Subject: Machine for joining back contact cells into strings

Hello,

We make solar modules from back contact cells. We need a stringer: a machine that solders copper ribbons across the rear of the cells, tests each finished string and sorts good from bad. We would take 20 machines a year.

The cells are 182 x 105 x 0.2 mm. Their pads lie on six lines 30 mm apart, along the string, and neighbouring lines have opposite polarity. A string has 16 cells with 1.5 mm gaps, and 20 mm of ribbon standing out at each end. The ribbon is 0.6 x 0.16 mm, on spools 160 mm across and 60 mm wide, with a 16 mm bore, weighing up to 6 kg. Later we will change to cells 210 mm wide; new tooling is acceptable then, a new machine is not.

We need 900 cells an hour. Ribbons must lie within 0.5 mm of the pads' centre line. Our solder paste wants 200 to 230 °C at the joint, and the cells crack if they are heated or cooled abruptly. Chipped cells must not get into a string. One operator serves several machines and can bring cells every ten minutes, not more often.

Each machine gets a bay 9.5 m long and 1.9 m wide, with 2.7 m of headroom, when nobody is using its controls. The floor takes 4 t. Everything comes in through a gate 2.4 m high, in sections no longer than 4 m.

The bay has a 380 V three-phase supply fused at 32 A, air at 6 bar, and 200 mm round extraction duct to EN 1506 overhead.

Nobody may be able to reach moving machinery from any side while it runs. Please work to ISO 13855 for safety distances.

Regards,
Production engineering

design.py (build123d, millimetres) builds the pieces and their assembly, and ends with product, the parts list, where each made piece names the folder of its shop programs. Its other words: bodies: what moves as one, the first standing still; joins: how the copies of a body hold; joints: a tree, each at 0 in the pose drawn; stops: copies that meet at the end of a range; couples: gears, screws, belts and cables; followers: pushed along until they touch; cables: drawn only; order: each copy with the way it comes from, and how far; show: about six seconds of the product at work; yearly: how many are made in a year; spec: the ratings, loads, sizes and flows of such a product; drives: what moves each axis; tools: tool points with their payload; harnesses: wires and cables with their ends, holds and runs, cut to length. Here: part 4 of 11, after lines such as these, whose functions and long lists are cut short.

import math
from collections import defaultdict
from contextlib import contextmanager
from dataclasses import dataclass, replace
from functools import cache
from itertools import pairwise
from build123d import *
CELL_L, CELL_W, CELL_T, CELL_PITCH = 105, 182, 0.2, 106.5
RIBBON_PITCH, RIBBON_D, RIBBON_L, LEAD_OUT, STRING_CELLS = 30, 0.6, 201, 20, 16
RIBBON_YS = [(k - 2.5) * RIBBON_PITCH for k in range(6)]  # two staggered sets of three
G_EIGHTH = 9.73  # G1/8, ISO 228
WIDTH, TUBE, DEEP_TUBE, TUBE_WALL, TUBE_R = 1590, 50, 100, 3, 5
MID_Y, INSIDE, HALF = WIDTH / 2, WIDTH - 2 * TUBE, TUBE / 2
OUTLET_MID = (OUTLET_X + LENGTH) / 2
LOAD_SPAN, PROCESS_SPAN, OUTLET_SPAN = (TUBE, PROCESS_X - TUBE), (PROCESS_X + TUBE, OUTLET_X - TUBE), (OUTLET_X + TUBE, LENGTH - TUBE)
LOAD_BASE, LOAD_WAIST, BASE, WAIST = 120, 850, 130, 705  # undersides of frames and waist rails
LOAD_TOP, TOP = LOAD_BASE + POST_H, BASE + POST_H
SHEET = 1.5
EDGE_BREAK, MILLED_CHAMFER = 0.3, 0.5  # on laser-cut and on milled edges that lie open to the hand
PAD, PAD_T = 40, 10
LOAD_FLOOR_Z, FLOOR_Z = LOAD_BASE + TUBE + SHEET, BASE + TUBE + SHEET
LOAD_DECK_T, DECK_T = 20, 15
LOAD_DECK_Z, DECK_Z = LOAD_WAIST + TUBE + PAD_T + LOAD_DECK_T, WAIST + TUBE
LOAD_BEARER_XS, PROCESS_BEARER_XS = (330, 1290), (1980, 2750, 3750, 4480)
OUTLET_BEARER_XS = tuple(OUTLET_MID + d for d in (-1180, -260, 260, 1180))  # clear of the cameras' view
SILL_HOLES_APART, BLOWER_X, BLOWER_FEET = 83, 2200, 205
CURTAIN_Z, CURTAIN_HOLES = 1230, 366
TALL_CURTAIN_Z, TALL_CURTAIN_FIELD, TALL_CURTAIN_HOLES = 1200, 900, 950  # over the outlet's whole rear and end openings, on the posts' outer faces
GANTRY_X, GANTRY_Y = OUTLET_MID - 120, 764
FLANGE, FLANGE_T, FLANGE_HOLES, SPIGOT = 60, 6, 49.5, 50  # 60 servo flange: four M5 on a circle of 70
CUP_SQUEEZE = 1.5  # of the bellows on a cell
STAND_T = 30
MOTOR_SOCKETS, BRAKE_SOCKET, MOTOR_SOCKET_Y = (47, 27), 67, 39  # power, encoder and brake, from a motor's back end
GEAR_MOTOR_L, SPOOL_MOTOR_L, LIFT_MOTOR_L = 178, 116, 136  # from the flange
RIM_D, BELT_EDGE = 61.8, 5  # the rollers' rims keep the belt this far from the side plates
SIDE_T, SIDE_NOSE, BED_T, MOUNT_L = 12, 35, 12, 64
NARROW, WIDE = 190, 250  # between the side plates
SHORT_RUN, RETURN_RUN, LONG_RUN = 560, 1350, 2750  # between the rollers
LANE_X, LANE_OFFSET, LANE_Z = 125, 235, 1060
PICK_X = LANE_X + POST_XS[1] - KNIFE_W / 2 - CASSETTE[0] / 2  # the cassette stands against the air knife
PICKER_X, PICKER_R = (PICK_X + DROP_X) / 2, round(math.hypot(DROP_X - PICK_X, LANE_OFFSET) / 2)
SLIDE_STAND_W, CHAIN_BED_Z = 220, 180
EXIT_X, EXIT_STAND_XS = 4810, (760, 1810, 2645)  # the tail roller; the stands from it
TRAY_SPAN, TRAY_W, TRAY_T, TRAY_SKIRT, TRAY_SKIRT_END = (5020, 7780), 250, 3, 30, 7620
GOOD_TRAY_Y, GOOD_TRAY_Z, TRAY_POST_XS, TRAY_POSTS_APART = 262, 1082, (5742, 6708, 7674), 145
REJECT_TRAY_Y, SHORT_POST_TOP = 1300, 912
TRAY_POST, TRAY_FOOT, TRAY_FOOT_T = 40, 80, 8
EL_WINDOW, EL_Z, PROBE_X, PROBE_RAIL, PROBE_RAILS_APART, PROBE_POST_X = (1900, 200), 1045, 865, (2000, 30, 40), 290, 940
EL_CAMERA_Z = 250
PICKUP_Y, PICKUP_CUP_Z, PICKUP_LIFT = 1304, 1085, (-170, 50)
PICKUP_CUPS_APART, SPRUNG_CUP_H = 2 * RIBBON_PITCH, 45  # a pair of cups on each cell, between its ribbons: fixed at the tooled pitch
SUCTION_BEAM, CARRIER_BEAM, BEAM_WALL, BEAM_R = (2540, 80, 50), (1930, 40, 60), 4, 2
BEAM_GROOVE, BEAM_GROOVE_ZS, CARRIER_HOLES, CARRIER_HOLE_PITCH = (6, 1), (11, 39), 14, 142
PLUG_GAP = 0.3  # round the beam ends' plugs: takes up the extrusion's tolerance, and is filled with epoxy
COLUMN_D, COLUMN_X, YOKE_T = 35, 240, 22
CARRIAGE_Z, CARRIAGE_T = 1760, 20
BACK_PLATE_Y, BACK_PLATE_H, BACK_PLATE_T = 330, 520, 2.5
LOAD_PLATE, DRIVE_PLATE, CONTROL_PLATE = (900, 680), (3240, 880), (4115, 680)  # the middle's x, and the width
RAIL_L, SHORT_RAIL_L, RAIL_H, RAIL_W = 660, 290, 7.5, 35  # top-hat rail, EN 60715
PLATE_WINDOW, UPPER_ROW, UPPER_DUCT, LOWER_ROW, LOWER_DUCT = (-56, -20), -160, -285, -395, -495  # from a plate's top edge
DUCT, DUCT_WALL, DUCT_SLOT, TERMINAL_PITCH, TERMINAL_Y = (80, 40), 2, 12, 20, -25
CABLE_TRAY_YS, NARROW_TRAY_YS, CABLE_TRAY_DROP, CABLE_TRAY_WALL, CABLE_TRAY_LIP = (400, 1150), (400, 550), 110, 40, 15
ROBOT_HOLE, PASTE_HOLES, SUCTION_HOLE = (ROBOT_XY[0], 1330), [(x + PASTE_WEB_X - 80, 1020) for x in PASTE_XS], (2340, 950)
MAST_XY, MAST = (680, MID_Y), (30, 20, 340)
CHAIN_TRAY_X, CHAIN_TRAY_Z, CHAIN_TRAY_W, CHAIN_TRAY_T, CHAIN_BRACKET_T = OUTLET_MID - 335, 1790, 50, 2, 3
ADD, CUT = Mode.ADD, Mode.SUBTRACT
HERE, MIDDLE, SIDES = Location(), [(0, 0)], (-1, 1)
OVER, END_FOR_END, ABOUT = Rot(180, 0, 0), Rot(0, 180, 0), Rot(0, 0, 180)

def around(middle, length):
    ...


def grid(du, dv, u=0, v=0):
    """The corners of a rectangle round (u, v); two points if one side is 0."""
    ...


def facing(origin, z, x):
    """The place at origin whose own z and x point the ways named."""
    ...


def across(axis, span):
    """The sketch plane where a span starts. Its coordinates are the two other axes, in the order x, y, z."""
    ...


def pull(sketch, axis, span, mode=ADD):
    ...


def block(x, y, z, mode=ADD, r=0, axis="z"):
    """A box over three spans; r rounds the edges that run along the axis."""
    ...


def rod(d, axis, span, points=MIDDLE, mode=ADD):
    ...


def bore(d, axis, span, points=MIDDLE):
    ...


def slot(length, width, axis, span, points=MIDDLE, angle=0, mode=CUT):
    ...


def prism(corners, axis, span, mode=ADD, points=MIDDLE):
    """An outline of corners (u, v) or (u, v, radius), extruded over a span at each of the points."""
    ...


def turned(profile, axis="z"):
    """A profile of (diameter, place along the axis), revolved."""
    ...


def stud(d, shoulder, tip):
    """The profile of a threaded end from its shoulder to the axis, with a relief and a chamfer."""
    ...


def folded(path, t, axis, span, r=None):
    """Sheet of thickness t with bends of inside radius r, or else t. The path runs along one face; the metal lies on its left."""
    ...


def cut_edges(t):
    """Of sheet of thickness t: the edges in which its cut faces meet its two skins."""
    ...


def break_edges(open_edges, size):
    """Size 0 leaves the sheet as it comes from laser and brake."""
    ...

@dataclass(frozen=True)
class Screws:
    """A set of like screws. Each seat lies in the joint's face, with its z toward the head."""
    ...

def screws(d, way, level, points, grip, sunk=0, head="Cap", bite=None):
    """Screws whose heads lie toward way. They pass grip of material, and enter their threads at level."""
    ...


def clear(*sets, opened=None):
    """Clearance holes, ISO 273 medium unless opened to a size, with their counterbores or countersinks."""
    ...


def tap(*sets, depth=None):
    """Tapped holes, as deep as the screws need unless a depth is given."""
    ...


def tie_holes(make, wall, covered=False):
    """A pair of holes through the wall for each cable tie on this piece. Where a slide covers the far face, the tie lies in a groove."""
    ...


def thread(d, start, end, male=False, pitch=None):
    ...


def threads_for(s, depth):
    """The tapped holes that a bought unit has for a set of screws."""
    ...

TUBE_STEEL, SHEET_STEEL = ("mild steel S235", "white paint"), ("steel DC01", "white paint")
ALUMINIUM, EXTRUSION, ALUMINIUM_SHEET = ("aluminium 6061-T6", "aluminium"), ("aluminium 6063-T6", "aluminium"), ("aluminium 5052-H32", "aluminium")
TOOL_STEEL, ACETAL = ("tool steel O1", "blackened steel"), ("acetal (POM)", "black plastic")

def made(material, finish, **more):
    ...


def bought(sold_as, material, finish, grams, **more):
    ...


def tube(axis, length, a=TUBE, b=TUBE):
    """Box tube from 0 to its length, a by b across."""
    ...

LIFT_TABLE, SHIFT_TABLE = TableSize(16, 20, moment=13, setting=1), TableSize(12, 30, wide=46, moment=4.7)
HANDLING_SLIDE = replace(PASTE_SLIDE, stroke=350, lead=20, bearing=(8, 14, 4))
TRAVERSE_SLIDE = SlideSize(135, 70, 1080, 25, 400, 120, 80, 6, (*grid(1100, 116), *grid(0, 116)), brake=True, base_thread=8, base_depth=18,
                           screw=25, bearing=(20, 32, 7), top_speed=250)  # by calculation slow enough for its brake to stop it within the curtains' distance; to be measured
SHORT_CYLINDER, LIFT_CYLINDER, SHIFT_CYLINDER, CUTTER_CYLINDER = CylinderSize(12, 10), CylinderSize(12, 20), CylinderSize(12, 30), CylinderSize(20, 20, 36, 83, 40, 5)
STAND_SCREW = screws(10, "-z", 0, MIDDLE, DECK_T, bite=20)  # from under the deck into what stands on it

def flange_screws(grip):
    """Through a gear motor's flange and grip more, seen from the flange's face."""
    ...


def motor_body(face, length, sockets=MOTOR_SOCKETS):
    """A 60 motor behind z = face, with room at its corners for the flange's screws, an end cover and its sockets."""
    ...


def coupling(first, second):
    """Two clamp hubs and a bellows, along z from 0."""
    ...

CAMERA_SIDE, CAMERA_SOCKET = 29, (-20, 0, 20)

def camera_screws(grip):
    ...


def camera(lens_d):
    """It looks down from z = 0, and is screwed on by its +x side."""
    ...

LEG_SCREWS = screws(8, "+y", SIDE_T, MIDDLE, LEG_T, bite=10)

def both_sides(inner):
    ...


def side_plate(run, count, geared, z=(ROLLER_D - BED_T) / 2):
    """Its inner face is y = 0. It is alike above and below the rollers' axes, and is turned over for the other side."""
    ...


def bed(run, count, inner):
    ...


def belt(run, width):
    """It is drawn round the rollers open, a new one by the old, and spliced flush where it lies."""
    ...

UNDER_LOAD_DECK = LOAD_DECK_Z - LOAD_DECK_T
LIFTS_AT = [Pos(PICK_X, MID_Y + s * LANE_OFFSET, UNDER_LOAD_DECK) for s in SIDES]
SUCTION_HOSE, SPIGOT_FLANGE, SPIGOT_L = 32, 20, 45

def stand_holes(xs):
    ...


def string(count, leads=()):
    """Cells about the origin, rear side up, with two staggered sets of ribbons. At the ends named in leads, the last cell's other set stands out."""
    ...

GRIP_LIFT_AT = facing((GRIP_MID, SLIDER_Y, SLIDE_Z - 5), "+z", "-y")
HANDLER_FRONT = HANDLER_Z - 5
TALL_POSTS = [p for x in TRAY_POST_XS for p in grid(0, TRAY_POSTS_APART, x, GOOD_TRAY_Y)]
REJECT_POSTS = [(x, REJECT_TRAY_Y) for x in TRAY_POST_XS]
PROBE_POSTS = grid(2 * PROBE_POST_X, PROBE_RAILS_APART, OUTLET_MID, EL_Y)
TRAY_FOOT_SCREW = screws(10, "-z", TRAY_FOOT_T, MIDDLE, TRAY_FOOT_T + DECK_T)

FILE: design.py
TRAY_POST_SCREWS = [fixing.at(*[Pos(x, y, DECK_Z) for x, y in posts]) for fixing, posts in ((TRAY_FOOT_SCREW, TALL_POSTS), (STAND_SCREW, REJECT_POSTS + PROBE_POSTS))]
TRAY_SCREW = screws(4, "+z", 0, MIDDLE, TRAY_T, head="Countersunk")
PROBE_RAIL_SCREWS = screws(4, "+z", 0, grid(2 * PROBE_POST_X, 0), PROBE_RAIL[2] - 7, sunk=7)
PROBE_BRIDGE_H, PROBE_H = EL_Z - SHORT_POST_TOP - PROBE_RAIL[2] - 25, 25
PROBE_BRIDGE_SCREWS = screws(6, "+z", 0, grid(0, PROBE_RAILS_APART), 15)
PROBE_SCREWS = screws(4, "+z", PROBE_BRIDGE_H, grid(0, 190), 10)
EL_BRACKET_SCREWS = screws(6, "+z", -SHEET, grid(0, SILL_HOLES_APART), 6 + SHEET, bite=6)
CAMERA_ANGLE = [(CAMERA_SIDE / 2 + x, z) for x, z in ((-34, 0), (6, 0), (6, 60), (0, 60), (0, 6), (-34, 6))]  # 60 x 40 x 6
EL_EYE = Pos(0, 0, EL_CAMERA_Z - FLOOR_Z) * OVER


@made(*ALUMINIUM)
def make_exit_side():
    with BuildPart() as side:
        side_plate(LONG_RUN, 3, True)
        stand_holes(EXIT_STAND_XS)
    return side.part


@made(*ALUMINIUM)
def make_exit_bed():
    with BuildPart() as plate:
        bed(LONG_RUN, 3, WIDE)
    return plate.part


@bought("polyurethane flat belt 240 x 1 x 5690, open, ends cut for a finger splice on the conveyor", "rubber PU", "#77797b plastic", 1650)
def make_exit_belt():
    with BuildPart() as loop:
        belt(LONG_RUN, WIDE - 2 * BELT_EDGE)
    return loop.part


@made("mild steel S235", "dark grey paint")
def make_exit_brace():
    with BuildPart() as brace:
        block(16, WIDE + 2 * SIDE_T, 70)
        tap(LEG_SCREWS.at(*both_sides(WIDE)))
    return brace.part


@bought("finished string of 16 cells", "silicon", "#16204a paint", 150, prop=True)
def make_finished_string():
    with BuildPart() as work:
        string(STRING_CELLS, SIDES)
    return work.part


def tray_post(height):
    block(TRAY_POST, TRAY_POST, (0, height), r=3)
    tap(STAND_SCREW, TRAY_SCREW.at(Pos(0, 0, height)))


def tray(posts, y, edge, overhang=False):
    """Its underside is z = 0; the sides are folded down, but not along an end that overhangs."""
    half = TRAY_W / 2 - TRAY_T
    folded([(-half, TRAY_T - TRAY_SKIRT), (-half, 0), (half, 0), (half, TRAY_T - TRAY_SKIRT)], TRAY_T, "x", (0, TRAY_SPAN[1] - TRAY_SPAN[0]))
    for s in SIDES * overhang:
        block((TRAY_SKIRT_END - TRAY_SPAN[0], TRAY_SPAN[1] - TRAY_SPAN[0]), (s * (TRAY_W / 2 - 2 * TRAY_T - 1), s * TRAY_W / 2), 2 * TRAY_SKIRT, CUT)
    break_edges(cut_edges(TRAY_T), edge)
    clear(TRAY_SCREW.at(*[Pos(u - TRAY_SPAN[0], v - y) for u, v in posts]))


@made(*ALUMINIUM)
def make_tall_post():
    with BuildPart() as post:
        tray_post(GOOD_TRAY_Z - TRAY_T - DECK_Z - TRAY_FOOT_T)
    return post.part


@made(*ALUMINIUM)
def make_short_post():
    with BuildPart() as post:
        tray_post(SHORT_POST_TOP - DECK_Z)
    return post.part


@made(*ALUMINIUM)
def make_post_foot():
    with BuildPart() as foot:
        block(TRAY_FOOT, TRAY_FOOT, (0, TRAY_FOOT_T), r=5)
        clear(TRAY_FOOT_SCREW)
    return foot.part


@made(*ALUMINIUM_SHEET)
def make_good_tray(edge=EDGE_BREAK):
    with BuildPart() as sheet:
        tray(TALL_POSTS, GOOD_TRAY_Y, edge, overhang=True)
    return sheet.part


@made(*ALUMINIUM_SHEET)
def make_reject_tray(edge=EDGE_BREAK):
    with BuildPart() as sheet:
        tray(REJECT_POSTS, REJECT_TRAY_Y, edge)
    return sheet.part


@made(*ALUMINIUM)
def make_probe_rail():
    length, width, height = PROBE_RAIL
    with BuildPart() as rail:
        block(length, width, (0, height))
        bore(6, "z", (height - 14, height), [(s * (PROBE_X - k * CELL_PITCH), 0) for s in SIDES for k in range(5)])  # for strings of 8 to 16 cells
        clear(PROBE_RAIL_SCREWS)
    return rail.part


@made(*ACETAL)
def make_probe_bridge():
    foot = PROBE_RAILS_APART / 2 + 15
    with BuildPart() as bridge:
        prism([(-foot, 0), (foot, 0), (foot, 15), (125, 15, 8), (105, PROBE_BRIDGE_H), (-105, PROBE_BRIDGE_H), (-125, 15, 8), (-foot, 15)], "x", 20)
        tap(PROBE_SCREWS)
        clear(PROBE_BRIDGE_SCREWS)
    return bridge.part


@bought("contact bar with six gold-plated spring probes, 15 A", "brass", "brass", 210)
def make_probe_bar():
    with BuildPart() as bar:
        block(12, 204, (0, 10))
        rod(3, "z", (10, PROBE_H - 3), [(0, y) for y in RIBBON_YS])
        rod(6, "z", (PROBE_H - 3, PROBE_H), [(0, y) for y in RIBBON_YS])
        clear(PROBE_SCREWS.at(Pos(0, 0, -PROBE_BRIDGE_H)))
    return bar.part


@made(*EXTRUSION)
def make_camera_angle():
    with BuildPart() as angle:
        prism(CAMERA_ANGLE, "y", 105)
        clear(EL_BRACKET_SCREWS, camera_screws(6).at(EL_EYE))
    return angle.part


@bought("near-infrared camera with 1150 nm filter and lens hood, GigE with PoE, 5 W", "aluminium", "black paint", 240, threads=threads_for(camera_screws(10), 7))
def make_luminescence_camera():
    with BuildPart() as body:
        camera(56)
    return body.part


CURTAIN_SCREWS = screws(6, "+y", 0, grid(0, CURTAIN_HOLES), 3, bite=6)


@bought("safety light curtain bar, 300 high, for hands, type 4, 24 V", "aluminium", "#d89a20 paint", 420)
def make_light_curtain():
    with BuildPart() as bar:
        block(24, (0, 3), CURTAIN_HOLES + 24, r=4, axis="y")
        block(31, (3, 37), 330, r=4)
        block((14.5, 15.5), (12, 28), 300, CUT)  # window
        clear(CURTAIN_SCREWS)
    return bar.part


TALL_CURTAIN_SCREWS = screws(6, "+y", 0, grid(0, TALL_CURTAIN_HOLES), 3, bite=6)
TALL_CURTAIN_SOCKET = (HALF + 1.5, 12, 415)


@bought("safety light curtain bar, type 4, field 900, resolution 14, range 5 m, 12 ms, 24 V", "aluminium", "yellow paint", 1100)
def make_tall_light_curtain():
    """A lift that stops in 0.11 s needs 220 by ISO 13855; its stop is still to be measured. The field stands 260 from the lead pressers at the rear, and 249 from the pickup at the end."""
    x, y, z = TALL_CURTAIN_SOCKET
    with BuildPart() as bar:
        block(24, (0, 3), TALL_CURTAIN_HOLES + 20, r=4, axis="y")
        block((HALF - 28, HALF), (3, 66), TALL_CURTAIN_FIELD + 20, r=4)  # flush with the opening, and so clear of the next door's swing
        block((HALF - 1, HALF), around(57, 9), TALL_CURTAIN_FIELD, CUT)  # window
        rod(8, "x", (0, x), grid(0, 2 * z, y))  # an M8 socket at either end
        clear(TALL_CURTAIN_SCREWS)
    return bar.part


# ======================================================================== String pickup
TRAVERSE_Z = TOP - DEEP_TUBE - PAD_T
TRAVERSE_AT = facing((GANTRY_X, GANTRY_Y, TRAVERSE_Z), "-z", "+y")
TRAVERSE_SCREWS = TRAVERSE_SLIDE.base_screws(PAD_T)  # beside the beam: they clamp solid plate only
GANTRY_BEAM_AT = Pos(TUBE + SHEET - GANTRY_Y, 0, -PAD_T - HALF)  # from the slide
ROOF_BEARER_L = 1200  # on the gantry beam; the cables along the head rails pass its ends
HANGER_H = TRAVERSE_Z - TRAVERSE_SLIDE.height - CARRIAGE_Z - CARRIAGE_T
HANGER_AT = Pos(GANTRY_X - OUTLET_MID, 0, CARRIAGE_T)  # from the middle of the carriage's underside
CARRIAGE_L = 2 * COLUMN_X + 100
CARRIAGE_END_AT = Pos(-CARRIAGE_L / 2, 0)
HANGER_SCREWS = screws(6, "-z", HANGER_H, grid(TRAVERSE_SLIDE.slider_holes, TRAVERSE_SLIDE.slider_holes), HANGER_H + CARRIAGE_T)
BUSH_SCREWS = screws(6, "-z", 0, grid(47.4, 47.4), 10)
BALL_NUT_SCREWS = screws(5, "+z", CARRIAGE_T, grid(26.9, 26.9), 10)
BEAM_Z = PICKUP_CUP_Z + SPRUNG_CUP_H
CARRIER_Z = BEAM_Z + SUCTION_BEAM[2]
YOKE_Z = CARRIER_Z + CARRIER_BEAM[2]
COLUMN_L = CARRIAGE_Z + CARRIAGE_T - PICKUP_LIFT[0] - YOKE_Z - YOKE_T
COLUMNS_AT = [Pos(s * COLUMN_X, 0) for s in SIDES]
COLUMN_SCREW, COLUMN_CAP_SCREW = screws(10, "-z", 0, MIDDLE, YOKE_T - 11, sunk=11), screws(8, "+z", COLUMN_L, MIDDLE, 8, head="Countersunk")
YOKE_SCREWS = screws(6, "+z", 0, grid(340, 0), CARRIER_BEAM[2] + YOKE_T, bite=8)  # from the suction beam's top
CARRIER_SCREWS = screws(6, "+z", 0, grid(CARRIER_BEAM[0] - 60, 0), CARRIER_BEAM[2], bite=6)
BEAM_PORT = (-70, -SUCTION_BEAM[1] / 2, SUCTION_BEAM[2] / 2)
RIVET_NUTS = [(seat.position.X, 0) for seat in YOKE_SCREWS.seats + CARRIER_SCREWS.seats]
PICKUP_CUP_POINTS = [((k - (STRING_CELLS - 1) / 2) * CELL_PITCH, 0) for k in range(STRING_CELLS)]
PRESSER_H, PRESSERS_AT = SPRUNG_CUP_H - CUP_SQUEEZE - 0.5, [Pos(s * PROBE_X, 0) for s in SIDES]
PRESSER_SCREW = screws(6, "-z", 0, MIDDLE, 19, sunk=PRESSER_H - 19, bite=6)
STOOL_MOTOR_Z, STOOL_TOP, STOOL_T, STOOL_BACK = 145, 227, 12, 34  # from the yoke's top
STOOL_W, STOOL_LEG = 66, (STOOL_BACK + STOOL_T, STOOL_BACK + STOOL_T + 20)
STOOL_SCREWS = screws(6, "-z", 0, grid(0, 44, sum(STOOL_LEG) / 2), YOKE_T - 7, sunk=7)
STOOL_LEG_SCREWS = screws(6, "+x", STOOL_LEG[0], grid(0, 40, 0, (STOOL_MOTOR_Z + STOOL_TOP) / 2), 11, sunk=9)
SUPPORT_SCREWS = screws(4, "+z", STOOL_TOP, grid(31.1, 31.1), 10)
SCREW_SHOULDER = STOOL_TOP + 12
LIFT_STOP_X, LIFT_STOP_L = 36, CARRIAGE_Z - PICKUP_LIFT[1] - YOKE_Z - YOKE_T - STOOL_TOP
LIFT_MOTOR, LIFT_SCREW, LIFT_SUPPORT = "AC servo motor 400 W with brake, 60 flange, plain shaft 14", "ball screw 16 x 10 with flanged nut, thread 460 long", "flanged thrust support for a 12 journal, with lock nut"


@made(*TUBE_STEEL)
def make_gantry_beam():
    with BuildPart() as beam:
        tube("x", INSIDE - 2 * SHEET, DEEP_TUBE, TUBE)
    return beam.part


@made(*TUBE_STEEL)
def make_roof_bearer():
    """Keeps the outlet's roof off the pickup's screw and columns."""
    with BuildPart() as bearer:
        tube("y", ROOF_BEARER_L)
    return bearer.part


@made(*TUBE_STEEL)
def make_gantry_pad():
    with BuildPart() as pad:
        block(TRAVERSE_SLIDE.stroke + 100, 150, (-PAD_T, 0))
        clear(TRAVERSE_SCREWS)
    return pad.part


@made(*ALUMINIUM)
def make_carriage_hanger():
    with BuildPart() as hanger:
        block(100, 100, (0, HANGER_H), r=6)
        bore(70, "z", (0, HANGER_H))
        clear(HANGER_SCREWS)
    return hanger.part


@made(*ALUMINIUM, threads=[thread(8, (LIFT_STOP_X, 0, 0), (LIFT_STOP_X, 0, CARRIAGE_T))])
def make_pickup_carriage():
    through = (0, CARRIAGE_T)
    with BuildPart() as plate:
        block(CARRIAGE_L, 110, through, r=10)
        bore(52, "z", through, grid(2 * COLUMN_X, 0))  # ball bushes, H7
        bore(28.1, "z", through)
        bore(8, "z", through, [(LIFT_STOP_X, 0)])
        tap(BUSH_SCREWS.at(*COLUMNS_AT), BALL_NUT_SCREWS)
        clear(HANGER_SCREWS.at(HANGER_AT))
        tap(TRAVERSE_CHAIN.fixing.at(CARRIAGE_END_AT), depth=CARRIAGE_T)
        tie_holes(make_pickup_carriage, 12)
        slot(36, 12, "z", through, [(-COLUMN_X, -43)])  # behind that tie
    return plate.part


@bought("long linear ball bush 35 x 52 x 135 with a piloted flange", "bearing steel", "steel", 1100)
def make_column_bush():
    with BuildPart() as bush:
        turned([(COLUMN_D + 0.04, -115), (52, -115), (52, -10), (82, -10), (82, 0), (52, 0), (52, CARRIAGE_T), (COLUMN_D + 0.04, CARRIAGE_T)])
        clear(BUSH_SCREWS)
    return bush.part


@made("hardened shaft steel", "ground steel")
def make_pickup_column():
    with BuildPart() as column:
        rod(COLUMN_D, "z", (0, COLUMN_L))
        chamfer(column.edges().filter_by(GeomType.CIRCLE), 1)
        tap(COLUMN_SCREW, COLUMN_CAP_SCREW)
    return column.part


@made(*ACETAL)
def make_column_stop():
    with BuildPart() as cap:
        rod(50, "z", (0, 8))
        clear(COLUMN_CAP_SCREW.at(Pos(0, 0, -COLUMN_L)))
    return cap.part


@made(*ALUMINIUM, threads=[thread(8, (0, 0, 0), (0, 0, 14), True)])
def make_lift_stop():
    with BuildPart() as stop:
        turned([(0, -LIFT_STOP_L), (14, -LIFT_STOP_L), (16, 1 - LIFT_STOP_L), (16, 0), *stud(8, 0, 14)])
    return stop.part


@made(*ALUMINIUM)
def make_pickup_yoke():
    with BuildPart() as yoke:
        block(2 * COLUMN_X + 70, 80, (-YOKE_T, 0), r=10)
        clear(COLUMN_SCREW.at(*COLUMNS_AT), STOOL_SCREWS, YOKE_SCREWS.at(Pos(0, 0, -YOKE_SCREWS.grip)))
        tie_holes(make_pickup_yoke, YOKE_T)
    return yoke.part


def box_beam(size):
    length, width, height = size
    block(length, width, (0, height), r=BEAM_R, axis="x")
    block(length, width - 2 * BEAM_WALL, (BEAM_WALL, height - BEAM_WALL), CUT)


@made(*EXTRUSION)
def make_carrier_beam():
    with BuildPart() as beam:
        box_beam(CARRIER_BEAM)
        clear(YOKE_SCREWS, CARRIER_SCREWS)
        bore(6, "y", CARRIER_BEAM[1], [((k - (CARRIER_HOLES - 1) / 2) * CARRIER_HOLE_PITCH, CARRIER_BEAM[2] - 15) for k in range(CARRIER_HOLES)])
    return beam.part


@made(*EXTRUSION)
def make_suction_beam():
    with BuildPart() as beam:
        box_beam(SUCTION_BEAM)  # its hollow is the vacuum manifold
        for z in BEAM_GROOVE_ZS:
            block(SUCTION_BEAM[0], around(-SUCTION_BEAM[1] / 2, 2 * BEAM_GROOVE[1]), around(z, BEAM_GROOVE[0]), CUT)
        bore(8, "z", (0, BEAM_WALL), PICKUP_CUP_POINTS)
        bore(9, "z", (SUCTION_BEAM[2] - BEAM_WALL, SUCTION_BEAM[2]), RIVET_NUTS)
        bore(G_EIGHTH, "y", (0, BEAM_PORT[1]), [BEAM_PORT[::2]])
        tap(PRESSER_SCREW.at(*PRESSERS_AT))
    return beam.part


@made("acetal (POM)", "white plastic")
def make_lead_presser():
    """Backs a string's lead-out ribbons while the spring probes press on them from below. It straddles the beam, and so can't turn."""
    half, cheek, low = RIBBON_YS[-1] + 8, SUCTION_BEAM[1] / 2 + 6, -PRESSER_H
    with BuildPart() as presser:
        prism([(-half, low), (half, low), (half, low + 12), (cheek, 6), (-cheek, 6), (-half, low + 12)], "x", 16)
        block(16, SUCTION_BEAM[1] + 0.2, (0, 6), CUT)
        clear(PRESSER_SCREW)
    return presser.part


@bought("closed flush rivet nut M6, for a hole of 9", "steel", "zinc steel", 5, threads=[thread(6, (0, 0, 0), (0, 0, -17))])
def make_rivet_nut():
    with BuildPart() as nut:
        turned([(0, -17), (6, -17), (6, 0), (9, 0), (9, -19), (0, -19)])
    return nut.part


@made(*ALUMINIUM)
def make_beam_end():
    _, width, height = SUCTION_BEAM
    with BuildPart() as end:
        block((0, 45), width + 6, (-3, height + 5), r=3, axis="x")
        block((-15, 0), width - 2 * (BEAM_WALL + PLUG_GAP), (BEAM_WALL + PLUG_GAP, height - BEAM_WALL - PLUG_GAP))
    return end.part


@bought("twin holder with two bellows cups 20 on a sprung stem, M8, flow-limiting valve", "brass", "nickel", 45, threads=[thread(8, (0, 0, 0), (0, 0, 6), True)])
def make_sprung_cup():
    low = -SPRUNG_CUP_H
    with BuildPart() as cup:
        with BuildPart(mode=Mode.PRIVATE) as bellows:
            turned([(0, -20), (8, -20), (8, low + 14), (18, low + 10), (10, low + 6), (20, low), (18, low), (0, low + 8)])
        turned([(0, 6), (8, 6), (8, 0), (14, 0), (14, -12), (0, -12)])
        slot(PICKUP_CUPS_APART + 12, 12, "z", (-20, -12), angle=90, mode=ADD)
        with Locations(*grid(0, PICKUP_CUPS_APART)):
            add(bellows.part)
    return cup.part


@made(*ALUMINIUM)
def make_lift_stool():
    shelf = STOOL_MOTOR_Z + STOOL_T
    with BuildPart() as stool:
        block((-32, STOOL_LEG[0]), STOOL_W, (STOOL_MOTOR_Z, STOOL_TOP))
        block((-32, STOOL_BACK), STOOL_W, (shelf, STOOL_TOP - STOOL_T), CUT)  # the coupling's bay
        bore(SPIGOT + 0.03, "z", (STOOL_MOTOR_Z, shelf))
        bore(36.03, "z", (STOOL_TOP - STOOL_T, STOOL_TOP))
        tap(STOOL_LEG_SCREWS, SUPPORT_SCREWS, flange_screws(0).at(Pos(0, 0, STOOL_MOTOR_Z)), depth=STOOL_T)
    return stool.part


@made(*ALUMINIUM)
def make_stool_leg():
    with BuildPart() as leg:
        block(STOOL_LEG, STOOL_W, (0, STOOL_TOP - 7))
        clear(STOOL_LEG_SCREWS)
        tap(STOOL_SCREWS)
    return leg.part


@bought(LIFT_MOTOR, "aluminium and steel", "black paint", 1360)
def make_lift_motor():
    with BuildPart() as motor:
        motor_body(0, LIFT_MOTOR_L, (*MOTOR_SOCKETS, BRAKE_SOCKET))
        rod(SPIGOT, "z", (0, 3))
        bore(14.1, "z", (-100, 3))
        clear(flange_screws(0))
    return motor.part


@bought(LIFT_MOTOR, "steel", "steel", 200)
def make_lift_motor_shaft():
    with BuildPart() as shaft:
        rod(14, "z", (-100, 30))
    return shaft.part


@bought("bellows coupling with clamp hubs, 10 N m, bores 14 and 10", "aluminium and stainless steel", "aluminium", 90)
def make_lift_coupling():
    with BuildPart() as hubs:
        coupling(14, 10)
    return hubs.part


@bought(LIFT_SUPPORT, "steel", "blackened steel", 130)
def make_screw_support():
    with BuildPart() as housing:
        block(44, 44, (0, 10), r=6)
        rod(36, "z", (-17, 0))
        bore(20.1, "z", (-17, 10))
        clear(SUPPORT_SCREWS.at(Pos(0, 0, -STOOL_TOP)))
    return housing.part


@bought(LIFT_SUPPORT, "bearing steel", "ground steel", 40)
def make_screw_support_race():
    with BuildPart() as race:
        turned([(12, -22), (24, -22), (24, -17), (20, -17), (20, 10), (24, 10), (24, 12), (12, 12)])
    return race.part


@bought(LIFT_SCREW, "steel", "ground steel", 740)
def make_lift_screw():
    with BuildPart() as screw:
        turned([(0, -51), (10, -51), (10, -36), (12, -36), (12, 0), (16, 0), (16, 459), (14, 460), (0, 460)])
    return screw.part


@bought(LIFT_SCREW, "steel", "steel", 230)
def make_lift_nut():
    with BuildPart() as nut:
        turned([(16.2, -27), (28, -27), (28, CARRIAGE_T), (48, CARRIAGE_T), (48, CARRIAGE_T + 10), (16.2, CARRIAGE_T + 10)])
        clear(BALL_NUT_SCREWS)
    return nut.part

# ======================================================================== Control gear
# Each back plate hangs from its deck; its origin is the middle of its face's top edge, and the gear stands toward -y.
LOAD_PLATE_AT = Pos(LOAD_PLATE[0], BACK_PLATE_Y, UNDER_LOAD_DECK)
DRIVE_PLATE_AT, CONTROL_PLATE_AT = (Pos(x, BACK_PLATE_Y, DECK_Z - DECK_T) for x, _ in (DRIVE_PLATE, CONTROL_PLATE))
BACK_PLATE_SCREWS = screws(6, "-z", 0, grid(520, 0, 0, -25), BACK_PLATE_T)
BLOWER_INLET = (45, -125, 39)
BLOWER_SCREWS = screws(6, "+z", -SHEET, grid(BLOWER_FEET, SILL_HOLES_APART), 4 + SHEET, bite=6)
SERVO_DRIVE, STEPPER_DRIVE, ROBOT_CONTROL, VISION_COMPUTER, VALVE_ISLAND = (110, 168, 170), (150, 168, 70), (320, 140, 200), (220, 140, 80), (260, 140, 70)  # wide, high, deep
SMALL_BREAKER = (35, 85, 68)
BREAKER, CONTACTOR, POWER_SUPPLY, PROBE_SUPPLY, TERMINAL_ROW = (53, 85, 68), (45, 85, 97), (85, 125, 128), (110, 125, 150), (190, 60, 66)
CONTROLLER, REMOTE_IO, SAFETY_RELAY, HEATER_CONTROL = (130, 100, 75), (170, 100, 100), (67.5, 100, 115), (230, 110, 130)
LUG = 13


def lug_screws(size):
    return screws(4, "-y", 0, grid(0, size[1] - 12), 3, bite=4)


def rail_screws(length):
    return screws(4, "-y", 0, grid(length - 14, 0), 1, head="Button", bite=4)


def plate_unit(size, modules):
    """A case on a back with a lug above and below. Its terminals lie in its top and bottom, and its front has a cover for each module."""
    width, height, depth = size
    block(width, (-3, 0), height)
    block(width, (8 - depth, -3), height - 2 * LUG, r=2, axis="y")
    for k in range(modules):
        block(around((k + 0.5) * width / modules - width / 2, width / modules - 5), (-depth, 8 - depth), height - 2 * LUG - 16)
    clear(lug_screws(size))


def rail_unit(width, height, depth, nose):
    """A case that snaps on a top-hat rail, whose face is y = 0."""
    prism([(0, -height / 2), (0, height / 2), (-0.7 * depth, height / 2), (-0.7 * depth, nose / 2), (-depth, nose / 2), (-depth, -nose / 2), (-0.7 * depth, -nose / 2), (-0.7 * depth, -height / 2)], "x", width)
    for s in SIDES:
        edge = RAIL_W / 2
        prism([(0, s * edge), (1, s * edge), (1, s * (edge - 0.6)), (4, s * edge), (4, s * (edge + 1.5)), (0, s * (edge + 1.5))], "x", min(width, 30))


@bought("four-axis servo drive 4 x 400 W, 230 V, brake outputs 24 V, safe torque off, EtherCAT, IP20", "PC-ABS V0", "dark grey plastic", 2800)
def make_servo_drive():
    with BuildPart() as drive:
        plate_unit(SERVO_DRIVE, 4)
    return drive.part


@bought("eight-axis stepper and motor roller drive, 24 V, separate motor supply, EtherCAT", "aluminium", "black paint", 900)
def make_stepper_drive():
    with BuildPart() as drive:
        plate_unit(STEPPER_DRIVE, 4)
    return drive.part


@bought("SCARA robot controller, 230 V 1100 W", "steel", "light grey paint", 7500)
def make_robot_controller():
    with BuildPart() as case:
        plate_unit(ROBOT_CONTROL, 2)
    return case.part


@bought("fanless vision computer, six GigE ports with PoE, 24 V 90 W", "aluminium", "black paint", 3200)
def make_vision_computer():
    with BuildPart() as case:
        plate_unit(VISION_COMPUTER, 20)
    return case.part


@bought("valve island, spring-return dump valve at the inlet and 14 stations of 5/2 valves, regulators and vacuum ejectors, two of them fed from ahead of the dump valve through a hand vent valve, 24 V, separate valve supply, EtherCAT", "aluminium", "#5878a8 plastic", 1900)
def make_valve_island():
    with BuildPart() as island:
        plate_unit(VALVE_ISLAND, 15)
    return island.part


def top_hat(length):
    block(length, (-RAIL_H, 0), 27)
    block(length, (-RAIL_H, 1 - RAIL_H), RAIL_W)
    block(length, (-RAIL_H, -1), 25, CUT)
    clear(rail_screws(length))


@bought("top-hat rail 35 x 7.5 x 660, EN 60715", "steel", "zinc steel", 215)
def make_top_hat_rail():
    with BuildPart() as rail:
        top_hat(RAIL_L)
    return rail.part


@bought("top-hat rail 35 x 7.5 x 290, EN 60715", "steel", "zinc steel", 95)
def make_short_top_hat_rail():
    with BuildPart() as rail:
        top_hat(SHORT_RAIL_L)
    return rail.part


def wiring_duct(length):
    depth, height = DUCT
    count = int(length / 2 / TERMINAL_PITCH) - 1
    block(length, (-depth, 0), height)
    block(length, (DUCT_WALL - depth, -DUCT_WALL), height - 2 * DUCT_WALL, CUT)
    with BuildSketch(across("z", height)) as slots:
        with Locations(*[(k * TERMINAL_PITCH, -depth / 2) for k in range(-count, count + 1)]):
            Rectangle(DUCT_SLOT, depth - 12)
    pull(slots, "z", height, CUT)


@bought("self-adhesive slotted wiring duct 40 x 80 x 680 with cover", "PVC", "grey plastic", 390)
def make_wiring_duct():
    with BuildPart() as duct:
        wiring_duct(CONTROL_PLATE[1])
    return duct.part


@bought("self-adhesive slotted wiring duct 40 x 80 x 880 with cover", "PVC", "grey plastic", 500)
def make_long_wiring_duct():
    with BuildPart() as duct:
        wiring_duct(DRIVE_PLATE[1])
    return duct.part


@bought("miniature breaker, three poles, 400 V, 16 A, IP20", "PA6 V0", "white plastic", 330)
def make_circuit_breaker():
    with BuildPart() as case:
        rail_unit(*BREAKER, 45)
    return case.part


@bought("miniature breaker, three poles, 400 V, 25 A, IP20", "PA6 V0", "white plastic", 330)
def make_main_breaker():
    with BuildPart() as case:
        rail_unit(*BREAKER, 45)
    return case.part


@bought("miniature breaker, two poles, 230 V, 10 A, IP20", "PA6 V0", "white plastic", 220)
def make_control_breaker():
    with BuildPart() as case:
        rail_unit(*SMALL_BREAKER, 45)
    return case.part


@bought("four-pole safety contactor with mirror contact, 400 V 25 A, coil 24 V, IP20", "PA6 V0", "dark grey plastic", 400)
def make_safety_contactor():
    with BuildPart() as case:
        rail_unit(*CONTACTOR, 51)
    return case.part


@bought("switched rail supply 230 V to 24 V 20 A", "PA6 V0", "aluminium", 1050)
def make_power_supply():
    with BuildPart() as case:
        rail_unit(*POWER_SUPPLY, 110)
    return case.part


@bought("programmable current source 60 V 10 A, for rail", "PA6 V0", "aluminium", 1500)
def make_probe_supply():
    with BuildPart() as case:
        rail_unit(*PROBE_SUPPLY, 110)
    return case.part


@bought("motion PLC with EtherCAT, 24 V 12 W", "PA6 V0", "dark grey plastic", 520)
def make_machine_controller():
    with BuildPart() as case:
        rail_unit(*CONTROLLER, 60)
    return case.part


@bought("EtherCAT I/O block, 48 in, 16 out, 24 V, fused outputs", "PA6 V0", "light grey plastic", 400)
def make_remote_io():
    with BuildPart() as case:
        rail_unit(*REMOTE_IO, 60)
    return case.part


@bought("safety relay, ten two-channel inputs, 3 NO, 24 V", "PA6 V0", "yellow plastic", 190)
def make_safety_relay():
    with BuildPart() as case:
        rail_unit(*SAFETY_RELAY, 60)
    return case.part


@bought("16-zone temperature controller with solid state outputs and limit relay, 230 V", "PA6 V0", "black plastic", 2200)
def make_heater_controller():
    with BuildPart() as case:
        rail_unit(*HEATER_CONTROL, 80)
    return case.part


@bought("row of finger-safe two-tier rail terminals to 6 mm2, with N and PE terminals and a fuse terminal for each branch, IP20", "PA6 V0", "grey plastic", 280)
def make_terminal_row():
    with BuildPart() as case:
        rail_unit(*TERMINAL_ROW, 33)
    return case.part


@bought("side channel vacuum blower, 400 V 400 W, 80 m3/h, with motor protector and hose tail 32", "aluminium", "grey paint", 10000)
def make_vacuum_blower():
    axis = [(0, 128)]
    with BuildPart() as blower:
        block(230, 110, (0, 4), r=6)
        block(140, 90, (4, 70))
        rod(138, "y", (-110, 70), axis)  # motor
        rod(246, "y", (70, 145), axis)  # ring housing
        fillet(blower.edges().filter_by(GeomType.CIRCLE).group_by(SortBy.RADIUS)[-1], 25)
        block(80, (-70, 10), (190, 235), r=6)  # terminal box
        rod(60, "y", (-100, 90), grid(90, 0, 0, 39))  # silencers
        rod(SUCTION_HOSE, "y", (BLOWER_INLET[1], -100), [BLOWER_INLET[::2]])
        bore(SUCTION_HOSE - 5, "y", (BLOWER_INLET[1], -70), grid(90, 0, 0, 39))
        clear(BLOWER_SCREWS)
    return blower.part


GEAR_SIZES = {make_servo_drive: SERVO_DRIVE, make_stepper_drive: STEPPER_DRIVE, make_robot_controller: ROBOT_CONTROL, make_vision_computer: VISION_COMPUTER, make_valve_island: VALVE_ISLAND,
              make_main_breaker: BREAKER, make_circuit_breaker: BREAKER, make_control_breaker: SMALL_BREAKER,
              make_safety_contactor: CONTACTOR, make_power_supply: POWER_SUPPLY, make_probe_supply: PROBE_SUPPLY, make_terminal_row: TERMINAL_ROW,
              make_machine_controller: CONTROLLER, make_remote_io: REMOTE_IO, make_safety_relay: SAFETY_RELAY, make_heater_controller: HEATER_CONTROL}
# What each plate carries: screwed units as (piece, x, z), rails as (length, x, z, [(piece, x), ...]), and the heights of its ducts.
LOAD_GEAR = ([(make_stepper_drive, -220, UPPER_ROW), (make_valve_island, 20, UPPER_ROW), (make_servo_drive, 240, UPPER_ROW)],
             [(RAIL_L, 0, LOWER_ROW, [(make_terminal_row, -220), (make_control_breaker, -60), (make_safety_contactor, 0), (make_power_supply, 80), (make_remote_io, 220)])],
             (UPPER_DUCT, LOWER_DUCT))
DRIVE_GEAR = ([(make_stepper_drive, -340, UPPER_ROW), *[(make_servo_drive, x, UPPER_ROW) for x in (-200, -80, 40)], (make_valve_island, 260, UPPER_ROW),
               (make_robot_controller, -260, LOWER_ROW - 10), (make_vision_computer, 20, LOWER_ROW - 10)],
              [(SHORT_RAIL_L, 295, LOWER_ROW, [(make_terminal_row, 260), (make_circuit_breaker, 400)])], (UPPER_DUCT,))
CONTROL_GEAR = ([], [(RAIL_L, 0, UPPER_ROW, [(make_remote_io, -220), (make_safety_relay, -100), (make_machine_controller, 0), (make_heater_controller, 200)]),
                     (RAIL_L, 0, LOWER_ROW, [(make_terminal_row, -240), (make_safety_contactor, -120), (make_control_breaker, -80), (make_safety_contactor, -40), (make_main_breaker, 20),
                                             (make_circuit_breaker, 80), (make_power_supply, 160), (make_probe_supply, 260)])], (UPPER_DUCT, LOWER_DUCT))


def back_plate(width, gear):
    """The cables of each unit in the upper row go through a window above it to the tray behind."""
    units, rails, _ = gear
    folded([(-50, -BACK_PLATE_T), (0, -BACK_PLATE_T), (0, -BACK_PLATE_H), (-20, -BACK_PLATE_H)], BACK_PLATE_T, "x", width)
    for make, x, z in units + [(make, x, z) for _, _, z, row in rails for make, x in row]:
        if z == UPPER_ROW:
            block(around(x, GEAR_SIZES[make][0] - 10), (0, BACK_PLATE_T), PLATE_WINDOW, CUT, 5, "y")
    clear(BACK_PLATE_SCREWS)
    tap(*[lug_screws(GEAR_SIZES[make]).at(Pos(x, 0, z)) for make, x, z in units], *[rail_screws(length).at(Pos(x, 0, z)) for length, x, z, _ in rails])


@made("galvanised steel DX51D", "zinc steel")
def make_loading_back_plate():
    with BuildPart() as plate:
        back_plate(LOAD_PLATE[1], LOAD_GEAR)
    return plate.part


@made("galvanised steel DX51D", "zinc steel")
def make_drive_back_plate():
    with BuildPart() as plate:
        back_plate(DRIVE_PLATE[1], DRIVE_GEAR)
    return plate.part


@made("galvanised steel DX51D", "zinc steel")
def make_control_back_plate():
    with BuildPart() as plate:
        back_plate(CONTROL_PLATE[1], CONTROL_GEAR)
    return plate.part


# ======================================================================== Cable trays, drag chains and fittings
BEARERS_Z = DECK_Z - DECK_T - PAD_T - TUBE  # the underside of the process and outlet decks' bearers
LOAD_TRAY = ((LOAD_BEARER_XS[0] - 40, LOAD_SPAN[1] - 5), CABLE_TRAY_YS, LOAD_WAIST - CABLE_TRAY_DROP, LOAD_BEARER_XS)  # x, y, its underside, and the bearers that it hangs from
CABLE_TRAY_Z, TRAY_JOINT_X = BEARERS_Z - CABLE_TRAY_DROP, 3230  # the long frames' trays are in two lengths
PROCESS_TRAY = ((PROCESS_SPAN[0] + 55, TRAY_JOINT_X), CABLE_TRAY_YS, CABLE_TRAY_Z, PROCESS_BEARER_XS[:2])
SOLDERING_TRAY = ((TRAY_JOINT_X, PROCESS_SPAN[1] - 5), CABLE_TRAY_YS, CABLE_TRAY_Z, PROCESS_BEARER_XS[2:])
OUTLET_TRAY = ((OUTLET_SPAN[0] + 5, OUTLET_MID), NARROW_TRAY_YS, CABLE_TRAY_Z, OUTLET_BEARER_XS[:2])
END_TRAY = ((OUTLET_MID, OUTLET_BEARER_XS[-1] + 40), NARROW_TRAY_YS, CABLE_TRAY_Z, OUTLET_BEARER_XS[2:])
MAST_AT, MAST_SCREW = Pos(*MAST_XY, LOAD_DECK_Z), screws(8, "-z", 0, MIDDLE, LOAD_DECK_T, bite=15)
SMALL_FITTING_L, LARGE_FITTING_L, ELBOW_MOUTH, FRL_OUTLET, EARTH_SEAT = 17, 20, (26, 0, 24), (60, -41, 0), 5


@dataclass(frozen=True)
class Line:
    """A kind of cable or hose, or a set of loose wires. plug is its end at the control gear; cores are (net, colour)."""
    sold_as: str
    d: float
    plug: str
    amps: float = 0
    cores: tuple = ()
    loose: bool = False

    @property
    def springy(self):
        """It keeps no shape that the fitter gives it."""
        return self.plug == "fitting" or (self.d > 6 and not self.loose) or "robot" in self.sold_as or "silicone" in self.sold_as

    @property
    def bend(self):
        """The least radius of its middle, at rest."""
        return self.d * (2.5 if self.loose else 5.5 if "screened" in self.sold_as else 4.5 if "Cat" in self.sold_as else 3.5)


def phases(stage=""):
    return tuple((f"L{n} {stage}".strip(), colour) for n, colour in enumerate(("brown", "black", "grey"), 1))


def wires(mm2, amps, *cores):
    """Loose wires of one size."""
    across_one = {0.75: 2.6, 1.5: 3, 2.5: 3.6, 4: 4.2, 6: 4.8}[mm2]
    return Line(f"{mm2} mm2", round(across_one * max(1.2 * math.sqrt(len(cores)) * (len(cores) > 1), 1), 1), "ferrule", amps, cores, True)


# A net that is called safe is dead when the safety relay has dropped the contactors.
PHASES, SAFE_PHASES, NEUTRAL, EARTH = phases(), phases("safe"), ("N", "blue"), ("PE", "green-yellow")
DC, SAFE_DC, SIGNALS = (("+24V", "brown"), ("0V", "blue")), ("+24V safe", "red"), (("A", "black"), ("B", "white"))
MAINS_AMPS = 23.5  # on each phase, with every load at its nameplate
MAINS, MAINS_WIRES = Line("5x6 cable", 14.2, "ferrule", MAINS_AMPS, (*phases("plant"), NEUTRAL, EARTH)), wires(6, MAINS_AMPS, *phases("isolated"), NEUTRAL, EARTH)
SECTION_CABLE, FAN_CORD = Line("3x1 cable", 6, "ferrule", 6.5, (PHASES[0], NEUTRAL, EARTH)), Line("2x0.75 cable", 5.4, "ferrule", 0.35, DC)
BLOWER_CABLE = Line("4x0.75 cable", 6, "ferrule", 1.1, (*SAFE_PHASES, EARTH))
COIL = (("coil", "red"), DC[1])
EARTH_WIRE = wires(6, 0, EARTH)
LAMP_WIRE, PROBE_WIRE = Line("1.5 mm2 PTFE", 2.2, "ferrule", 4.3, (("lamp", "white"),), True), Line("2.5 mm2", 3.5, "ferrule", 10, (("probe", "red"),), True)
HOOD_EARTH = replace(LAMP_WIRE, cores=(EARTH,))
# No power lead fits a 24 V socket: the servo motors are wired to their drives' fixed 600 V terminals, the robot has M23 plugs, the 230 V heaters 5.08 ones (320 V); 3.81 is for 24 V and signals.
HEATER_CABLE = Line("3x0.5 silicone cable", 5.1, "pluggable 5.08 3", 2, (("L", "brown"), NEUTRAL, EARTH))
THERMOCOUPLE_LEAD = Line("2x0.22 PTFE cable, type K", 3, "pluggable 3.81 2", 0, (("K+", "green"), ("K-", "white")))
MOTOR_CABLE = Line("4x0.5 screened cable", 6, "ferrule", 2.8, (("U", "brown"), ("V", "black"), ("W", "grey"), EARTH))
ENCODER_CABLE, ROLLER_CABLE = Line("encoder cable", 5.5, "RJ45", 0.1), Line("motor roller cable", 5, "pluggable 3.81 5", 1.2)
STEPPER_CABLE = Line("4x0.5 cable", 5.6, "pluggable 3.81 4", 2, (("A+", "brown"), ("A-", "white"), ("B+", "blue"), ("B-", "black")))
ROBOT_CORES = (*[(f"{net}{axis}", colour) for axis in range(1, 5) for net, colour in MOTOR_CABLE.cores[:3]], EARTH, ("brake+", "red"), ("brake-", "blue"))
ROBOT_POWER, ROBOT_SIGNALS = Line("15x0.5 screened cable", 10.4, "M23 16", MOTOR_CABLE.amps, ROBOT_CORES), Line("robot encoder cable", 8, "RJ45", 0.3)
TWIN_LEAD, SENSOR_LEAD = Line("2x0.25 cable", 3.6, "pluggable 3.81 2", 0.8, DC), Line("3x0.25 cable", 3.8, "pluggable 3.81 3", 0.1, (*DC, SIGNALS[0]))
SWITCH_LEAD, SAFETY_CABLE = Line("4x0.14 cable", 4, "pluggable 3.81 4", 0.1, (*DC, *SIGNALS)), Line("4x0.25 cable", 4.8, "pluggable 3.81 4", 0.2, (*DC, *SIGNALS))
BRAKE_LEAD, PANEL_LEAD = replace(TWIN_LEAD, amps=0.3, cores=(("brake+", "brown"), ("brake-", "blue"))), Line("2x0.5 cable", 4.8, "pluggable 3.81 2", 1, DC)
PYROMETER_LEAD, HOOD_FAN_LEAD = replace(SENSOR_LEAD, sold_as="3x0.25 PTFE cable"), replace(TWIN_LEAD, sold_as="2x0.25 PTFE cable", amps=0.15)
EMITTER_LEAD = replace(TWIN_LEAD, amps=0.1)
NETWORK_CABLE, BUS_CABLE = Line("Cat6", 5.8, "RJ45", 0.5), Line("Cat5e EtherCAT cable", 5, "RJ45", 0.5)
AIR_HOSE, LARGE_HOSE, SUPPLY_HOSE = Line("PU hose 4x2.5", 4, "fitting"), Line("PU hose 8x5.5", 8, "fitting"), Line("PU hose 10x7", 10, "fitting")
BLOWER_HOSE = Line("spiral suction hose with clamping cuffs, bore 32", 36, "fitting")
PLUG_LENGTHS = {"RJ45": 22, "M8 4": 30, "M12 4": 40, "M12 8": 40, "M12 power 4": 46, "M17": 52, "M23 16": 64, "pluggable 5.08 3": 10,
                "ferrule": 5, "ring M4": 9, "ring M6": 11, **{f"pluggable 3.81 {pins}": 10 for pins in range(2, 6)}}


def cable_tray(xs, ys, _, bearer_xs):
    """A channel whose sides rise in lipped hangers to the deck's bearers."""
    front, back, top = ys[0] + SHEET, ys[1] - SHEET, CABLE_TRAY_DROP
    folded([(back, CABLE_TRAY_WALL), (back, SHEET), (front, SHEET), (front, CABLE_TRAY_WALL)], SHEET, "x", xs)
    for x in bearer_xs:
        folded([(back + CABLE_TRAY_LIP, top), (back, top), (back, SHEET), (front, SHEET), (front, top), (front - CABLE_TRAY_LIP, top)], SHEET, "x", around(x, PAD))


@made(*SHEET_STEEL)
def make_loading_cable_tray():
    with BuildPart() as tray:
        cable_tray(*LOAD_TRAY)
        bore(100, "z", (0, SHEET), [(PICK_X, at.position.Y) for at in LIFTS_AT])
        block((PICKER_X - 60, PICKER_X + 110), around(MID_Y, LANE_OFFSET + 120), (0, SHEET), CUT, 20)  # the pickers' motors
        tie_holes(make_loading_cable_tray, SHEET)
    return tray.part


@made(*SHEET_STEEL)
def make_process_cable_tray():
    with BuildPart() as tray:
        cable_tray(*PROCESS_TRAY)
        slot(200, 100, "z", (0, SHEET), [(SUCTION_HOLE[0], SUCTION_HOLE[1] - 50)], 90)  # the blower's hose
        tie_holes(make_process_cable_tray, SHEET)
    return tray.part


@made(*SHEET_STEEL)
def make_soldering_cable_tray():
    with BuildPart() as tray:
        cable_tray(*SOLDERING_TRAY)
        tie_holes(make_soldering_cable_tray, SHEET)
    return tray.part


@made(*SHEET_STEEL)
def make_outlet_cable_tray():
    with BuildPart() as tray:
        cable_tray(*OUTLET_TRAY)
        tie_holes(make_outlet_cable_tray, SHEET)
    return tray.part


@made(*SHEET_STEEL)
def make_end_cable_tray():
    with BuildPart() as tray:
        cable_tray(*END_TRAY)
        tie_holes(make_end_cable_tray, SHEET)
    return tray.part


CABLE_TRAYS = [(make_loading_cable_tray, LOAD_TRAY), (make_process_cable_tray, PROCESS_TRAY), (make_soldering_cable_tray, SOLDERING_TRAY),
               (make_outlet_cable_tray, OUTLET_TRAY), (make_end_cable_tray, END_TRAY)]


@made(*ALUMINIUM)
def make_cable_mast():
    with BuildPart() as mast:
        block(MAST[0], MAST[1], (0, MAST[2]))
        tap(MAST_SCREW)
    return mast.part


@dataclass(frozen=True)
class ChainSize:
    """A drag chain that lies on z = 0. Its bend, toward +x, is centred on x = 0."""
    high: float
    wide: float
    radius: float
    pitch: float
    links: int  # in the lower run
    holes: tuple
    upper: int = 1  # links in the upper run
    wall = 2.5
    cheek, lid = 9, 2  # of the moving end's bracket, which straddles the last link

    @property
    def top(self):
        return 2 * self.radius + self.high

    @property
    def comb_x(self):
        """The tongue of the fixed end's bracket, to which the bundle is tied."""
        return -self.links * self.pitch - 40

    @property
    def screws(self):
        return screws(4, "+z", 0, [(-self.links * self.pitch - 15, y) for y in self.holes], self.wall + 0.5, head="Countersunk")

    @property
    def end_screws(self):
        return screws(4, "+z", self.lid, grid(0, self.wide + self.cheek, 4), CHAIN_BRACKET_T, head="Button")


@dataclass(frozen=True)
class ChainRun:
    """A chain as seen from the seat of its moving end's bracket: it lies at x, on a bed at z, and its end is at y, with the bend further on."""
    size: ChainSize
    x: float
    y: float
    z: float
    fixing: Screws

    @property
    def place(self):
        return facing((self.x, self.y + math.copysign(self.size.upper * self.size.pitch, self.y), self.z), "+z", "+y" if self.y > 0 else "-y")

    @property
    def end_place(self):
        """The top of the last link's end."""
        return self.place * Pos(-self.size.upper * self.size.pitch, 0, self.size.top)

    @property
    def end_screws(self):
        return self.size.end_screws.at(self.end_place)

    @property
    def roof(self):
        """The bracket's underside."""
        return self.z + self.size.top + self.size.lid


SMALL_CHAIN, LONG_CHAIN = ChainSize(20, 28, 38, 25, 7, (0,)), ChainSize(23, 36, 60, 35, 16, (-7, 7))
CHAIN_BEHIND, CHAIN_WEB_X = -HANDLING_SLIDE.height - STAND_T / 2, -5
DRAW_CHAIN = ChainRun(replace(SMALL_CHAIN, upper=4), CHAIN_BEHIND, 145, CHAIN_BED_Z - GRIP_LIFT_AT.position.Z, LIFT_TABLE.end_screws)  # each run keeps a link or more at the ends of the stroke
HANDLER_CHAIN = ChainRun(SMALL_CHAIN, CHAIN_BEHIND, 30, CHAIN_BED_Z - HANDLER_FRONT, LIFT_CYLINDER.end_screws)
TRAVERSE_CHAIN = ChainRun(LONG_CHAIN, CHAIN_TRAY_X - OUTLET_MID + CARRIAGE_L / 2, 30, CHAIN_TRAY_Z - CARRIAGE_Z, screws(5, "+z", CARRIAGE_T, grid(0, 70, 11), CHAIN_BRACKET_T, bite=10))
LONG_CHAIN_AT = Pos(OUTLET_MID, PICKUP_Y, CARRIAGE_Z) * CARRIAGE_END_AT * TRAVERSE_CHAIN.place


def chain_band(c, inset, width, mode):
    """The chain's side view less inset on its inner and outer faces, over a width."""
    with BuildSketch(across("y", width)) as side:
        with Locations((0, c.top / 2)):
            Circle(c.top / 2 - inset)
            Circle(c.top / 2 - c.high + inset, mode=CUT)
            Rectangle(c.top, c.top, align=(Align.MAX, Align.CENTER), mode=CUT)
        for length, z in ((c.links * c.pitch, c.high / 2), (c.upper * c.pitch, c.top - c.high / 2)):
            with Locations((-length / 2, z)):
                Rectangle(length, c.high - 2 * inset)
    pull(side, "y", width, mode)


def drag_chain(c):
    inside, start = c.wide - 3 * c.wall, -c.links * c.pitch
    bend = round(math.pi * c.radius / c.pitch)
    chain_band(c, 0, c.wide, ADD)
    chain_band(c, c.wall, inside, CUT)
    lying = [Pos(start + (k + 0.5) * c.pitch, 0, c.high / 2) for k in range(c.links)] + [Pos(-(k + 0.5) * c.pitch, 0, c.top - c.high / 2) for k in range(c.upper - 1)]
    with Locations(*lying, *[Pos(0, 0, c.top / 2) * Rot(0, -180 * (k + 0.5) / bend, 0) * Pos(0, 0, -c.radius) for k in range(bend)]):
        Box(c.pitch / 2, inside, c.high + 4, mode=CUT)  # between the links' cross bars
    block((start - 30, start), c.wide, (0, c.screws.grip))
    block((c.comb_x - 8, start - 30), 8, (1.5, c.screws.grip))
    clear(c.screws)


def chain_end(c):
    """Its cheeks snap onto the last link's pivots, and have threaded inserts for the carriage's bracket."""
    block((-4, 0.75 * c.pitch), c.wide + 2 * c.cheek, (-c.high, c.lid), r=2)
    block((-4, 0.75 * c.pitch), c.wide + 0.4, (-c.high, 0), CUT)
